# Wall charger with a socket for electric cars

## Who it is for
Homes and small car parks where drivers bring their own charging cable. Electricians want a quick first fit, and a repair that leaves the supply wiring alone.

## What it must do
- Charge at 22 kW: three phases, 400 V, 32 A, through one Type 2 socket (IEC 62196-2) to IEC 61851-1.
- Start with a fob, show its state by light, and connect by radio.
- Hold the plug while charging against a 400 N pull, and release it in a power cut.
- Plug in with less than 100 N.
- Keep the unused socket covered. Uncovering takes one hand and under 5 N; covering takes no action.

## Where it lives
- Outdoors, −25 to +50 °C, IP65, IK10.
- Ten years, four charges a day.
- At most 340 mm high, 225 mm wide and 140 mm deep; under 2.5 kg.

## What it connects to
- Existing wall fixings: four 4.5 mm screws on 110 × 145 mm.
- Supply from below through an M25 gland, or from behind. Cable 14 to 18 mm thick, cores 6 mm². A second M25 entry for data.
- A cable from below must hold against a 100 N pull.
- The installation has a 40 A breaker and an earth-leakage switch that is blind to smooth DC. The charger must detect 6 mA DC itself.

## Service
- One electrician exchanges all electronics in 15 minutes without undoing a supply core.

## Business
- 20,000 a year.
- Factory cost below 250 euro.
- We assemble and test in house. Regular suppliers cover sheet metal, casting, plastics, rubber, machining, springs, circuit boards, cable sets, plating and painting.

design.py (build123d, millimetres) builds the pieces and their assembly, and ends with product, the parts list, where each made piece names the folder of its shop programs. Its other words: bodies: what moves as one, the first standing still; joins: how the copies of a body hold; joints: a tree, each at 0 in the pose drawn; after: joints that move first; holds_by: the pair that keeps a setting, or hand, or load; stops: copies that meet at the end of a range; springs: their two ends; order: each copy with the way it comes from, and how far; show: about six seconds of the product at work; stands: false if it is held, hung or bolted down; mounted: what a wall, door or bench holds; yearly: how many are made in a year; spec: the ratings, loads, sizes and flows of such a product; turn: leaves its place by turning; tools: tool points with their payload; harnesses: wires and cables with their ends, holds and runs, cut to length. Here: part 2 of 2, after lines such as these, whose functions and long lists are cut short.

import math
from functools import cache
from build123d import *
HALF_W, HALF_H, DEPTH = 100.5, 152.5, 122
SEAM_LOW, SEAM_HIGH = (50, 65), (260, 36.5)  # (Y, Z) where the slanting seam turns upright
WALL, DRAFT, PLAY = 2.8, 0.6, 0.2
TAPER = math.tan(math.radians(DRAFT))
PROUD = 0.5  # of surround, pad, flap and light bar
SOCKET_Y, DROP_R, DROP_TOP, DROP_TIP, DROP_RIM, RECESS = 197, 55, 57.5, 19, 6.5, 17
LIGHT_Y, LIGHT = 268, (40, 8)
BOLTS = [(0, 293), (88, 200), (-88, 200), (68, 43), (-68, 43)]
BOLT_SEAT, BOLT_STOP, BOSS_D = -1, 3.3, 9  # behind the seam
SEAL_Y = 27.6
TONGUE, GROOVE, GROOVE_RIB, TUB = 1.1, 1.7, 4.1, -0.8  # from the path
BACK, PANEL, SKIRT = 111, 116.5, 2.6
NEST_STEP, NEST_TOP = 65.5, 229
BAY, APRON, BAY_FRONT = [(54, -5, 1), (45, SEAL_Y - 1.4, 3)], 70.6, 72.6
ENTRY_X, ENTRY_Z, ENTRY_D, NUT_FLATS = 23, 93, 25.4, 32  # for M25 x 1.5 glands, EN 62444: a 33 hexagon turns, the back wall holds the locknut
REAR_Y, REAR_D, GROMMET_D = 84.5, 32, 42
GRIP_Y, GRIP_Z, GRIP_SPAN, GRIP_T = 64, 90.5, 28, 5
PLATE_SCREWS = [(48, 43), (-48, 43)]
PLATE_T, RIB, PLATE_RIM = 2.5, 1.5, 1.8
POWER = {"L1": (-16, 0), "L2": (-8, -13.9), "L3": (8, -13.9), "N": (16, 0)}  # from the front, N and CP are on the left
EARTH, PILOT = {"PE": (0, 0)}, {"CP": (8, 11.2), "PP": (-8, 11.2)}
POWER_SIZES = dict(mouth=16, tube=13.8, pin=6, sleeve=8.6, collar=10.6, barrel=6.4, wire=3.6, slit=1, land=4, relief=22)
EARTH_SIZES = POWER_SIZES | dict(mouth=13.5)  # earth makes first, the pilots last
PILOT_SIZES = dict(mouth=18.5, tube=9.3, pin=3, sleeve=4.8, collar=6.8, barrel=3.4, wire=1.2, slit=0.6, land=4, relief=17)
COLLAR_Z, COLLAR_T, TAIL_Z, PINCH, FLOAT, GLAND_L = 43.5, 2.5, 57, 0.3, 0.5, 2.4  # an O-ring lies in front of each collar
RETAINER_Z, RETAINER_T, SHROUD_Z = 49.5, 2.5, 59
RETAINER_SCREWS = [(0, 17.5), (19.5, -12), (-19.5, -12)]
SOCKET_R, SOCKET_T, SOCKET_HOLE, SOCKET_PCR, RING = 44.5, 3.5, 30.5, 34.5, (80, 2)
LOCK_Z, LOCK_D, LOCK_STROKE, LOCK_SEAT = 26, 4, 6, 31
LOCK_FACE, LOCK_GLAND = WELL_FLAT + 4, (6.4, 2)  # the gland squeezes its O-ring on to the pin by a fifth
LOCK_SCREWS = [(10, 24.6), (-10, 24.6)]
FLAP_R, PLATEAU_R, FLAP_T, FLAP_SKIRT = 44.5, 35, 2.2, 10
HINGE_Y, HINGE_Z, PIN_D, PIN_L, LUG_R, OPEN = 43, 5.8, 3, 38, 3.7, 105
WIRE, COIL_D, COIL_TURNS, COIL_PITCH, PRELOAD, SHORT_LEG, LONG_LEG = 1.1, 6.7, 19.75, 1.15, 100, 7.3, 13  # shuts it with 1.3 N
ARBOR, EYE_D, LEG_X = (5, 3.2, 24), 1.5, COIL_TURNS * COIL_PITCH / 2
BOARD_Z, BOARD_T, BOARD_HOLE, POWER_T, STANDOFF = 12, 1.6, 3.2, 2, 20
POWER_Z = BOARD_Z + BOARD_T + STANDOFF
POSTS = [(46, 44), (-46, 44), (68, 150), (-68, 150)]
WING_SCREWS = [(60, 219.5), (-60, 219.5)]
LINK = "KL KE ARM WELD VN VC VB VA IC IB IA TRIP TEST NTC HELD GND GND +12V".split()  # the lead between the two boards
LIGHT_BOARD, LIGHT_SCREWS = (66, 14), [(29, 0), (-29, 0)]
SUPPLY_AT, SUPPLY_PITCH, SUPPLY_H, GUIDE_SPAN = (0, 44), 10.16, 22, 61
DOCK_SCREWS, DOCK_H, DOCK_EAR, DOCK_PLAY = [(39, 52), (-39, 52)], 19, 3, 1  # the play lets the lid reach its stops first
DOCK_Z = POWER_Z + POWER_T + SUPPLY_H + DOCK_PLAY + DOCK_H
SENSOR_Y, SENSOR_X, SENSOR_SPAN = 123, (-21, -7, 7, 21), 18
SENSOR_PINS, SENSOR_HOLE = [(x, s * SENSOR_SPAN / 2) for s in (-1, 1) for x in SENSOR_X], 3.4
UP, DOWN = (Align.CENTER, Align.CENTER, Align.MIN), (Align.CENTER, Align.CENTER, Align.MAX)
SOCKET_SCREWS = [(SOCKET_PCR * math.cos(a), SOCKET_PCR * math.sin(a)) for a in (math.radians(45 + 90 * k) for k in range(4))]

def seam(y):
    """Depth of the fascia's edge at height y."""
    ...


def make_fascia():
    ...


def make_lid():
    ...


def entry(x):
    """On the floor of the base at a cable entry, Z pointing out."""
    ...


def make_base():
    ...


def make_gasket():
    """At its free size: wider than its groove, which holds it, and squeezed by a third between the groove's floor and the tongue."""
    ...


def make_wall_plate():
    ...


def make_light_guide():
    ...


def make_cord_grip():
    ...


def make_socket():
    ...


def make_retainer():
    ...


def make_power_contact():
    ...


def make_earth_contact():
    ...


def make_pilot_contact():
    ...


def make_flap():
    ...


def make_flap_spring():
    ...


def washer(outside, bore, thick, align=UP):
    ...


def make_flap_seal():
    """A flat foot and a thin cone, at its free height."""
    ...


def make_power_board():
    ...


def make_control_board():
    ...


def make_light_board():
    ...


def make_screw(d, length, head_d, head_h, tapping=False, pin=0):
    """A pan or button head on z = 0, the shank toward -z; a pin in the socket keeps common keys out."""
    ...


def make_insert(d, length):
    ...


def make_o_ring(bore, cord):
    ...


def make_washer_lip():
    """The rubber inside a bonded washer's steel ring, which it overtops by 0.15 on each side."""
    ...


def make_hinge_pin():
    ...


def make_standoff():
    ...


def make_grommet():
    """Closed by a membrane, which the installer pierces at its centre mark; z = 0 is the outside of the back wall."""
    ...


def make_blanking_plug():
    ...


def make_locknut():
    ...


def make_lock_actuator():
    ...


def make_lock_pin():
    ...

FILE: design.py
def make_supply_header():
    with BuildPart() as header:
        Box(GUIDE_SPAN + 11, 14, SUPPLY_H, align=UP)
        with Locations((0, 0, SUPPLY_H)):
            with GridLocations(SUPPLY_PITCH, 0, 5, 1):
                Box(8, 10, 16, align=DOWN, mode=Mode.SUBTRACT)
            with GridLocations(GUIDE_SPAN, 0, 2, 1):
                CounterSinkHole(2.6, 4.5, 20)
        for k, short in enumerate((5, 5, 5, 5, 2), -2):  # earth leads
            with Locations((k * SUPPLY_PITCH, 0)):
                Cylinder(1.5, SUPPLY_H - short, align=UP)
    return header.part


def make_supply_plug():
    """The half that stays in the base and is wired there."""
    ears = [Vector(place) - Vector(SUPPLY_AT) for place in DOCK_SCREWS]
    with BuildPart() as plug:
        with GridLocations(GUIDE_SPAN, 0, 2, 1):
            Cylinder(2.5, 19, align=DOWN)
        chamfer(plug.edges().group_by(Axis.Z)[0], 1.8)
        with GridLocations(SUPPLY_PITCH, 0, 5, 1):
            Box(7.8, 9.8, 15, align=DOWN)
        chamfer(plug.edges(Select.LAST).group_by(Axis.Z)[0], 1)
        with Locations((0, 2.5)):
            Box(GUIDE_SPAN + 7, 19, DOCK_H, align=UP)
        with BuildSketch(Plane.XY.offset(DOCK_H)):
            with Locations((0, ears[0].Y)):
                SlotCenterToCenter(2 * ears[0].X, 9)
            with Locations(*ears):
                Circle(3.9 / 2, mode=Mode.SUBTRACT)
        extrude(amount=-DOCK_EAR)
        with GridLocations(SUPPLY_PITCH, 0, 5, 1):
            Cylinder(1.5, 15, align=DOWN, mode=Mode.SUBTRACT)
            with Locations((0, 8.3)):  # clamping screws, turned from the front
                Cylinder(2.8, 4, align=UP, mode=Mode.SUBTRACT)
            with Locations((0, 12, 10)):  # wire entries
                Box(6, 24, 7, mode=Mode.SUBTRACT)
    return plug.part


def make_sensor_links(foot=-POWER_T - 1.5, sleeve=0):
    """The four live conductors that pass through the leakage sensor's ring, or their insulation."""
    with BuildPart() as links:
        for x in SENSOR_X:
            y, eye = SENSOR_SPAN / 2, (math.copysign(4, x), 25 if abs(x) > 10 else 17)
            with BuildLine() as way:
                FilletPolyline((x, -y, foot), (x, -y, eye[1] - 9), (eye[0], -y, eye[1]), (eye[0], y, eye[1]), (x, y, eye[1] - 9), (x, y, foot), radius=3)
            with BuildSketch(Plane.XY.offset(foot)):
                with Locations((x, -y)):
                    Circle(1.5 + sleeve)
                    if sleeve:
                        Circle(1.5, mode=Mode.SUBTRACT)
            sweep(path=way.wire())
    return links.part


def make_leakage_sensor():
    """A ring core on a foot."""
    with BuildPart() as sensor:
        with Locations((5, 0)):
            Box(62, SENSOR_SPAN + 6, 2.5, align=UP)
        with BuildSketch(Plane.XZ):
            with Locations((0, 21)):
                Circle(18)
                Rectangle(30, 21, align=(Align.CENTER, Align.MAX))
                Circle(9.5, mode=Mode.SUBTRACT)
        extrude(amount=5, both=True)
        with Locations(*SENSOR_PINS):
            Cylinder(1.5, 2.5, align=UP, mode=Mode.SUBTRACT)
    return sensor.part


if __name__ == "__main__":
    wall = Plane.YZ.location  # the front faces -x
    socket = wall * Pos(0, SOCKET_Y)
    forward = Rot(180, 0, 0)  # a screw whose head faces the front
    lock = socket * Location((0, LOCK_FACE, LOCK_Z), (-90, 0, 0))
    entries = [wall * entry(x) for x in (ENTRY_X, -ENTRY_X)]
    power = wall * Pos(0, 0, POWER_Z + POWER_T)
    floor_t = SEAL_Y + TONGUE + TAPER * (BAY_FRONT - SEAM_HIGH[1] + 0.5) - BAY[1][1]
    bolt, lid_bolt, board_screw, insert4, insert3 = make_screw(4, 10, 7.6, 2.2), make_screw(4, 10, 7.6, 2.2, pin=1.1), make_screw(3, 6, 5.6, 2.4), make_insert(4, 6), make_insert(3, 5)
    small, short, medium, long = (make_screw(*size, tapping=True) for size in ((2.9, 9.5, 5.5, 2.4), (2.9, 8, 5.5, 2.4), (3.5, 12, 6.6, 2.9), (3.5, 22, 6.6, 2.9)))
    power_contact, pilot_contact, standoff, blank, locknut = make_power_contact(), make_pilot_contact(), make_standoff(), make_blanking_plug(), make_locknut()
    assembly = Compound(children=[
        wall * make_fascia(),  # Fascia-1
        wall * make_lid(),  # Lid-1
        wall * make_base(),  # Base-1
        wall * make_wall_plate(),  # Wall plate-1
        wall * make_gasket(),  # Lid gasket-1
        *[wall * Pos(x, y, seam(y) + BOLT_SEAT) * forward * lid_bolt for x, y in BOLTS],  # Lid bolt
        *[wall * Pos(x, y, seam(y) + BOLT_STOP) * forward * insert4 for x, y in BOLTS],  # Base insert
        *[wall * Pos(x, y, BACK) * forward * insert4 for x, y in PLATE_SCREWS],  # Plate insert
        *[wall * Pos(x, y, BACK - WALL) * forward * washer(9, 6, 1) for x, y in PLATE_SCREWS],  # Sealing washer
        *[wall * Pos(x, y, BACK - WALL) * forward * make_washer_lip() for x, y in PLATE_SCREWS],  # Washer lip
        *[wall * Pos(x, y, BACK - WALL - 1) * forward * bolt for x, y in PLATE_SCREWS],  # Plate screw
        wall * Pos(0, REAR_Y, BACK) * make_grommet(),  # Rear grommet-1
        *[place * blank for place in entries],  # Blanking plug
        *[place * washer(30, 25, 1.2) for place in entries],  # Plug washer
        *[place * Pos(0, 0, -floor_t) * locknut for place in entries],  # Locknut
        wall * Pos(ENTRY_X, GRIP_Y, GRIP_Z) * make_cord_grip(),  # Cord grip-1
        *[wall * Pos(ENTRY_X + s * GRIP_SPAN / 2, GRIP_Y, GRIP_Z - GRIP_T) * forward * long for s in (1, -1)],  # Grip screw
        wall * Pos(0, LIGHT_Y) * make_light_guide(),  # Light guide-1
        socket * make_socket(),  # Socket-1
        socket * Pos(0, 0, RECESS - 0.375 * RING[1]) * make_o_ring(*RING),  # Socket O-ring-1
        *[socket * Pos(x, y, RECESS + WALL) * medium for x, y in SOCKET_SCREWS],  # Socket screw
        *[socket * Pos(x, y, POWER_SIZES["mouth"]) * power_contact for x, y in POWER.values()],  # Power contact
        socket * Pos(*EARTH["PE"], EARTH_SIZES["mouth"]) * make_earth_contact(),  # Earth contact-1
        *[socket * Pos(x, y, PILOT_SIZES["mouth"]) * pilot_contact for x, y in PILOT.values()],  # Pilot contact
        *[socket * Pos(x, y, COLLAR_Z - GLAND_L / 2) * make_o_ring(8.5, 1.5) for x, y in (POWER | EARTH).values()],  # Power O-ring
        *[socket * Pos(x, y, COLLAR_Z - GLAND_L / 2) * make_o_ring(4.5, 1.5) for x, y in PILOT.values()],  # Pilot O-ring
        socket * make_retainer(),  # Retainer-1
        *[socket * Pos(x, y, RETAINER_Z + RETAINER_T) * small for x, y in RETAINER_SCREWS],  # Retainer screw
        socket * make_flap(),  # Flap-1
        socket * Pos(0, 0, FLAP_T - PROUD) * make_flap_seal(),  # Flap seal-1
        socket * Plane((-LEG_X, HINGE_Y, HINGE_Z), (0, -1, 0), (1, 0, 0)).location * make_flap_spring(),  # Flap spring-1
        socket * Location((-ARBOR[2] / 2, HINGE_Y, HINGE_Z), (0, 90, 0)) * washer(*ARBOR),  # Spring arbor-1
        socket * Location((-PIN_L / 2, HINGE_Y, HINGE_Z), (0, 90, 0)) * make_hinge_pin(),  # Hinge pin-1
        socket * make_lock_actuator(),  # Lock actuator-1
        lock * make_lock_pin(),  # Lock pin-1
        lock * Pos(0, 0, -LOCK_GLAND[1] / 2) * make_o_ring(LOCK_D, 1.5),  # Lock O-ring-1
        *[socket * Pos(x, y, LOCK_SEAT + 2.5) * small for x, y in LOCK_SCREWS],  # Lock screw
        wall * Pos(0, LIGHT_Y, BOARD_Z + BOARD_T) * Rot(0, 180, 0) * make_light_board(),  # Light board-1
        *[wall * Pos(x, LIGHT_Y + y, BOARD_Z + BOARD_T) * short for x, y in LIGHT_SCREWS],  # Light board screw
        *[wall * Pos(x, y, BOARD_Z) * insert3 for x, y in POSTS],  # Lid insert
        wall * Pos(0, 0, BOARD_Z) * make_control_board(),  # Control board-1
        *[wall * Pos(x, y, BOARD_Z + BOARD_T) * short for x, y in WING_SCREWS],  # Wing screw
        *[wall * Pos(x, y, BOARD_Z + BOARD_T) * standoff for x, y in POSTS],  # Standoff
        wall * Pos(0, 0, POWER_Z) * make_power_board(),  # Power board-1
        *[power * Pos(x, y) * board_screw for x, y in POSTS],  # Board screw
        power * Pos(0, SENSOR_Y) * make_leakage_sensor(),  # Leakage sensor-1
        power * Pos(0, SENSOR_Y) * make_sensor_links(),  # Sensor links-1
        power * Pos(0, SENSOR_Y) * make_sensor_links(2.5, 0.6),  # Link sleeves-1
        power * Pos(SUPPLY_AT) * make_supply_header(),  # Supply header-1
        wall * Pos(*SUPPLY_AT, DOCK_Z - DOCK_H) * make_supply_plug(),  # Supply plug-1
        *[wall * Pos(x, y, DOCK_Z - DOCK_EAR) * forward * medium for x, y in DOCK_SCREWS],  # Supply screw
    ])


def at(x, y, z):
    """A point or direction as drawn, in the product's frame."""
    return [z, x, y]


def copies(name, count):
    return [f"{name}-{k + 1}" for k in range(count)]


def made(folder, material, finish, **more):
    return {"folder": folder, "material": material, "finish": finish, **more}


def bought(name, material, finish, grams, **more):
    return {"bought": name, "material": material, "finish": finish, "grams": grams, **more}


def thread(male, d, pitch, start, end):
    return {"male": male, "d": d, "pitch": pitch, "from": [0, 0, start], "to": [0, 0, end]}


def put(names, way, travel):
    return {"put": [names] if isinstance(names, str) else names, "from": way, "travel": travel}


def plug(board, ref):
    return {"board": board + " board-1", "ref": ref, "out": REAR}


def tail(pole):
    kind, poles = next(group for group in (("Power", POWER), ("Earth", EARTH), ("Pilot", PILOT)) if pole in group[1])
    x, y = poles[pole]
    return {"on": f"{kind} contact-{list(poles).index(pole) + 1}", "by": "solder", "at": at(x, SOCKET_Y + y, TAIL_Z), "out": REAR}


def lead(name, a, b, run, wires):
    """A harness from a to b; wires are (net, size and colour, amps), pin to pin."""
    return {"name": name, "after": "Board screw-4", "ends": {"a": a, "b": b}, "runs": [["a", *run, "b"]],
            "wires": [[net, f"a.{k}", f"b.{k}", size, amps] for k, (net, size, amps) in enumerate(wires, 1)]}


FRONT, REAR, BELOW = at(0, 0, -1), at(0, 0, 1), at(0, -1, 0)
HINGE = SOCKET_Y + HINGE_Y
ACTUATOR = "socket lock actuator 12 V 3 W, self-locking geared motor with position switch, stroke 6"
BLANK = "blanking plug M25 x 1.5 with washer and locknut, nylon, IP68"
BONDED = "bonded seal M4, 4.5 x 9 x 1, stainless with an EPDM lip"
CONNECTOR = "blind-mate terminal block, 5 poles at 10.16, earth leading, 630 V 41 A"
SENSOR = "residual current sensor 6 mA DC 30 mA AC, 12 V, 3.3 V logic, with four insulated 40 A conductors"

product = {
    "name": "Socketed EV wall charger, 22 kW",
    "yearly": 20000,
    "pieces": {
        "Fascia": made("fascia", "PC", "#c6c8cb paint"),
        "Lid": made("lid", "PC V0", "#262626 plastic"),
        "Base": made("base", "PC V0", "#1c1c1c plastic"),
        "Wall plate": made("wall_plate", "PA6-GF30", "#232323 plastic"),
        "Lid gasket": made("gasket", "foam", "dark grey foam"),
        "Light guide": made("light_guide", "PC", "#46b4dc plastic"),
        "Cord grip": made("cord_grip", "PA6-GF30 V0", "black plastic"),
        "Socket": made("socket", "PA6-GF30 V0", "black plastic"),
        "Retainer": made("retainer", "PA6-GF30 V0", "black plastic"),
        "Power contact": made("power_contact", "brass C360", "silver"),
        "Earth contact": made("earth_contact", "brass C360", "silver"),
        "Pilot contact": made("pilot_contact", "phosphor bronze", "silver"),
        "Flap": made("flap", "PC V0", "#2c2c2c plastic"),
        "Flap seal": made("flap_seal", "rubber EPDM", "black rubber"),
        "Flap spring": made("flap_spring", "stainless spring steel 301", "stainless steel", flexible=True),
        "Power board": made("power_board", "FR4", "green"),
        "Control board": made("control_board", "FR4", "green"),
        "Light board": made("light_board", "FR4", "white"),
        "Lock actuator": bought(ACTUATOR, "PBT", "black plastic", 35),
        "Lock pin": bought(ACTUATOR, "stainless steel", "stainless steel", 3),
        "Leakage sensor": bought(SENSOR, "PBT", "black plastic", 35),
        "Sensor links": bought(SENSOR, "copper", "copper", 16),
        "Link sleeves": bought(SENSOR, "PVC", "black plastic", 2),
        "Supply header": bought(CONNECTOR + ": board header", "PA66 V0", "#4caf7d plastic", 26),
        "Supply plug": bought(CONNECTOR + ": floating plug, screw terminals to 10 mm2", "PA66 V0", "#4caf7d plastic", 55),
        "Rear grommet": bought("membrane grommet for a 32 hole, EPDM, IP67", "rubber EPDM", "black rubber", 7),
        "Blanking plug": bought(BLANK, "PA6", "black plastic", 4, threads=[thread(True, 25, 1.5, 1, -9)]),
        "Plug washer": bought(BLANK, "rubber EPDM", "black rubber", 0.3),
        "Locknut": bought(BLANK, "PA6", "black plastic", 2, threads=[thread(False, 25, 1.5, 0, -5)]),
        "Hinge pin": bought("hinge pin 3 x 38, one end knurled to 3.3, stainless", "stainless steel", "stainless steel", 2.1),
        "Spring arbor": bought("round spacer M3 x 24, bore 3.2, outside 5, nylon", "PA6", "black plastic", 0.32),
        "Sealing washer": bought(BONDED, "stainless steel", "stainless steel", 0.3),
        "Washer lip": bought(BONDED, "rubber EPDM", "black rubber", 0.02),
        "Lid bolt": bought("security button head screw M4 x 10, 2.5 hexagon socket with pin, stainless", "stainless steel", "stainless steel", 1.6,
                           threads=[thread(True, 4, 0.7, 0, -10)]),
        "Standoff": bought("male-female hexagon standoff M3 x 20 + 6, 5.5 across flats, brass", "brass", "brass", 4.45,
                           threads=[thread(True, 3, 0.5, -0.75, -6), thread(False, 3, 0.5, STANDOFF, STANDOFF - 6)]),
        **{name: {"bought": size, "finish": "stainless steel"} for name, size in {
            "Plate screw": "ISO7380 M4x10", "Board screw": "ISO7045 M3x6",
            "Socket screw": "TAPPING 3.5x12", "Supply screw": "TAPPING 3.5x12", "Grip screw": "TAPPING 3.5x22", "Retainer screw": "TAPPING 2.9x9.5",
            "Lock screw": "TAPPING 2.9x9.5", "Light board screw": "TAPPING 2.9x8", "Wing screw": "TAPPING 2.9x8"}.items()},
        "Base insert": {"bought": "INSERT M4x6"},
        "Plate insert": {"bought": "INSERT M4x6"},
        "Lid insert": {"bought": "INSERT M3x5"},
        **{name + " O-ring": {"bought": "ORING " + size, "material": "rubber EPDM"}
           for name, size in {"Socket": "80x2", "Lock": "4x1.5", "Power": "8.5x1.5", "Pilot": "4.5x1.5"}.items()},
    },
    "bodies": {"housing": ["Base-1"], "flap": ["Flap-1", "Flap seal-1"], "lock": ["Lock pin-1"]},
    "joins": [
        ["Fascia-1", "Lid-1", "snap"], ["Light guide-1", "Lid-1", "weld"], ["Flap seal-1", "Flap-1", "glue"], ["Hinge pin-1", "Socket-1", "press"],
        ["Rear grommet-1", "Base-1", "snap"],
        ["Supply header-1", "Power board-1", "solder"], ["Sensor links-1", "Power board-1", "solder"],
        # The inserts are set with heat, and their knurls hold them
        *[[insert, host + "-1", "press"] for name, host, count in (("Base", "Base", 5), ("Plate", "Wall plate", 2), ("Lid", "Lid", 4)) for insert in copies(name + " insert", count)],
    ],
    "joints": [
        {"name": "flap", "type": "hinge", "on": "housing", "moves": "flap", "at": at(0, HINGE, HINGE_Z), "axis": at(1, 0, 0), "range": [0, OPEN]},
        {"name": "lock", "type": "slide", "on": "housing", "moves": "lock", "at": at(0, SOCKET_Y + LOCK_FACE, LOCK_Z), "axis": BELOW,
         "range": [0, LOCK_STROKE], "holds_by": ["Lock actuator-1", "Lock pin-1"]},  # in a power cut the control board's reserve withdraws it
    ],
    "stops": [{"joint": "flap", "at": 0, "between": ["Flap-1", "Socket-1"]}, {"joint": "flap", "at": OPEN, "between": ["Flap-1", "Lid-1"]},
              *[{"joint": "lock", "at": end, "between": ["Lock pin-1", "Lock actuator-1"]} for end in (0, LOCK_STROKE)]],
    "springs": [{"copy": "Flap spring-1", "from": ["housing", at(-LEG_X, HINGE - COIL_D / 2, HINGE_Z + SHORT_LEG)],
                 "to": ["flap", at(LEG_X, HINGE - LONG_LEG, HINGE_Z + COIL_D / 2)]}],
    "order": [
        {"put": ["Lid-1"]},
        put(copies("Lid insert", 4), REAR, 80), put("Light guide-1", REAR, 80),
        {"group": "spring", "steps": [{"put": ["Flap spring-1"]}, put("Spring arbor-1", at(1, 0, 0), 30)]},
        {"group": "flap", "steps": [{"put": ["Flap-1"]}, put("Flap seal-1", REAR, 15), put("@spring", at(0, 1, 0), 20)]},
        {"group": "socket", "steps": [
            {"put": ["Socket-1"]},
            put(copies("Power O-ring", 5) + copies("Pilot O-ring", 2), REAR, 20),
            put([*copies("Power contact", 4), "Earth contact-1", *copies("Pilot contact", 2)], REAR, 50),
            put("Retainer-1", REAR, 20), put(copies("Retainer screw", 3), REAR, 20),
            put("@flap", FRONT, 20), put("Hinge pin-1", at(1, 0, 0), 50), put("Socket O-ring-1", REAR, 50), put("Lock O-ring-1", at(0, 1, 0), 30)]},
        put("@socket", FRONT, 70), put(copies("Socket screw", 4), REAR, 70),
        {"put": ["Lock actuator-1", "Lock pin-1"], "path": [at(0, 7, 0), at(0, 0, 60)]}, put(copies("Lock screw", 2), REAR, 50),
        put("Light board-1", REAR, 70), put(copies("Light board screw", 2), REAR, 70),
        put("Control board-1", REAR, 80), put(copies("Wing screw", 2), REAR, 70), put(copies("Standoff", 4), REAR, 80),
        {"group": "power", "steps": [{"put": ["Power board-1"]}, put(["Leakage sensor-1", "Sensor links-1", "Link sleeves-1"], REAR, 10), put("Supply header-1", REAR, 10)]},
        put("@power", REAR, 60), put(copies("Board screw", 4), REAR, 60), put("Lid gasket-1", REAR, 40),
        # On site the plate is screwed to the wall first, the base is hung on it and wired, and the lid plugs on to it
        {"group": "plate", "steps": [{"put": ["Wall plate-1"]}, put(copies("Plate insert", 2), FRONT, 10)]},
        {"group": "base", "steps": [
            {"put": ["Base-1"]},
            put(copies("Base insert", 5), FRONT, 40), put("Rear grommet-1", REAR, 20),
            put(copies("Plug washer", 2), BELOW, 30), put(copies("Blanking plug", 2), BELOW, 40),
            {"put": copies("Locknut", 2), "path": [at(0, 8, 0), at(0, 0, -70)]},
            put("Cord grip-1", FRONT, 60), put(copies("Grip screw", 2), FRONT, 70), put("Supply plug-1", FRONT, 60), put(copies("Supply screw", 2), FRONT, 70),
            {"put": ["@plate"], "turn": {"at": at(0, NEST_TOP, BACK + PLATE_T), "axis": at(-1, 0, 0), "angle": 4.2}, "path": [at(0, -9, 0.7), at(0, 0, 20)]},
            *[put([f"Sealing washer-{k}", f"Washer lip-{k}"], FRONT, 80) for k in (1, 2)], put(copies("Plate screw", 2), FRONT, 80)]},
        put("@base", REAR, 80), put(copies("Lid bolt", 5), FRONT, 80), put("Fascia-1", FRONT, 80),
    ],
    "harnesses": [
        # The leads are soldered into their contacts before these are loaded, and threaded through the retainer
        *[lead(f"Socket {pole}", plug("Power", ref), tail(pole), [length], [(pole + "_OUT", f"6 mm2 {colour} silicone", 32 * (pole != "PE"))])
          for pole, ref, colour, length in (("L2", "J3", "black", 76), ("L3", "J4", "grey", 76), ("L1", "J2", "brown", 90), ("N", "J5", "blue", 90), ("PE", "J6", "green-yellow", 115))],
        lead("Link", plug("Power", "J7"), plug("Control", "J1"), [80], [(net, "AWG26 grey", {"+12V": 0.9, "GND": 0.5, "HELD": 0.12}.get(net, 0.02)) for net in LINK]),
        lead("Lock", plug("Control", "J3"), {"on": "Lock actuator-1", "by": "lead", "at": at(20, SOCKET_Y + 40, 34), "out": at(1, 0, 0)}, [85],
             [("MOTOR_A", "AWG24 red", 0.3), ("MOTOR_B", "AWG24 black", 0.3), ("LOCKED", "AWG24 yellow", 0.01), ("GND", "AWG24 blue", 0.01)]),
        lead("Light", plug("Control", "J4"), {"board": "Light board-1", "ref": "J1"}, [100],
             [("+12V", "AWG26 white", 0.05), *[(colour.upper(), "AWG26 " + colour, 0.02) for colour in ("red", "green", "blue")]]),
        {"name": "Pilot", "after": "Board screw-4", "ends": {"a": plug("Control", "J2"), **{pole: tail(pole) for pole in PILOT}},
         "runs": [["a", 100, "CP"], ["a", 115, "PP"]], "wires": [["CP", "a.2", "CP.1", "AWG22 white 600 V", 0.02], ["PP", "a.1", "PP.1", "AWG22 violet 600 V", 0.02]]},
    ],
    "show": [{"light": True, "seconds": 0.8}, {"move": {"flap": OPEN}, "seconds": 1.5}, {"move": {"lock": LOCK_STROKE}, "seconds": 1},
             {"move": {"lock": 0}, "seconds": 1}, {"move": {"flap": 0}, "seconds": 1.2}],
    "stands": False,
    "mounted": ["Wall plate-1"],
    "spec": {
        "volts": 400, "amps": 32, "hz": 50, "ka": 3, "watts": 22000, "watts_lost": 17, "ip": 65, "size": [DEPTH, 2 * HALF_W, 2 * HALF_H], "grams": 1900,
        "mates": [["Socket-1", "type 2 female"],
                  *[["Base-1", "gland hole M25", at(*entry(x).position), at(*entry(x).z_axis.direction)] for x in (ENTRY_X, -ENTRY_X)]],
        "swap": {"pull": FRONT, "grip": "Lid-1", "release": "screws", "live": False, "tools": True},
        "loads": [{"on": "Socket-1", "newtons": 100, "way": REAR}, {"on": "Socket-1", "newtons": 400, "way": FRONT}],  # plugging in; a pull on the locked plug
    },
}
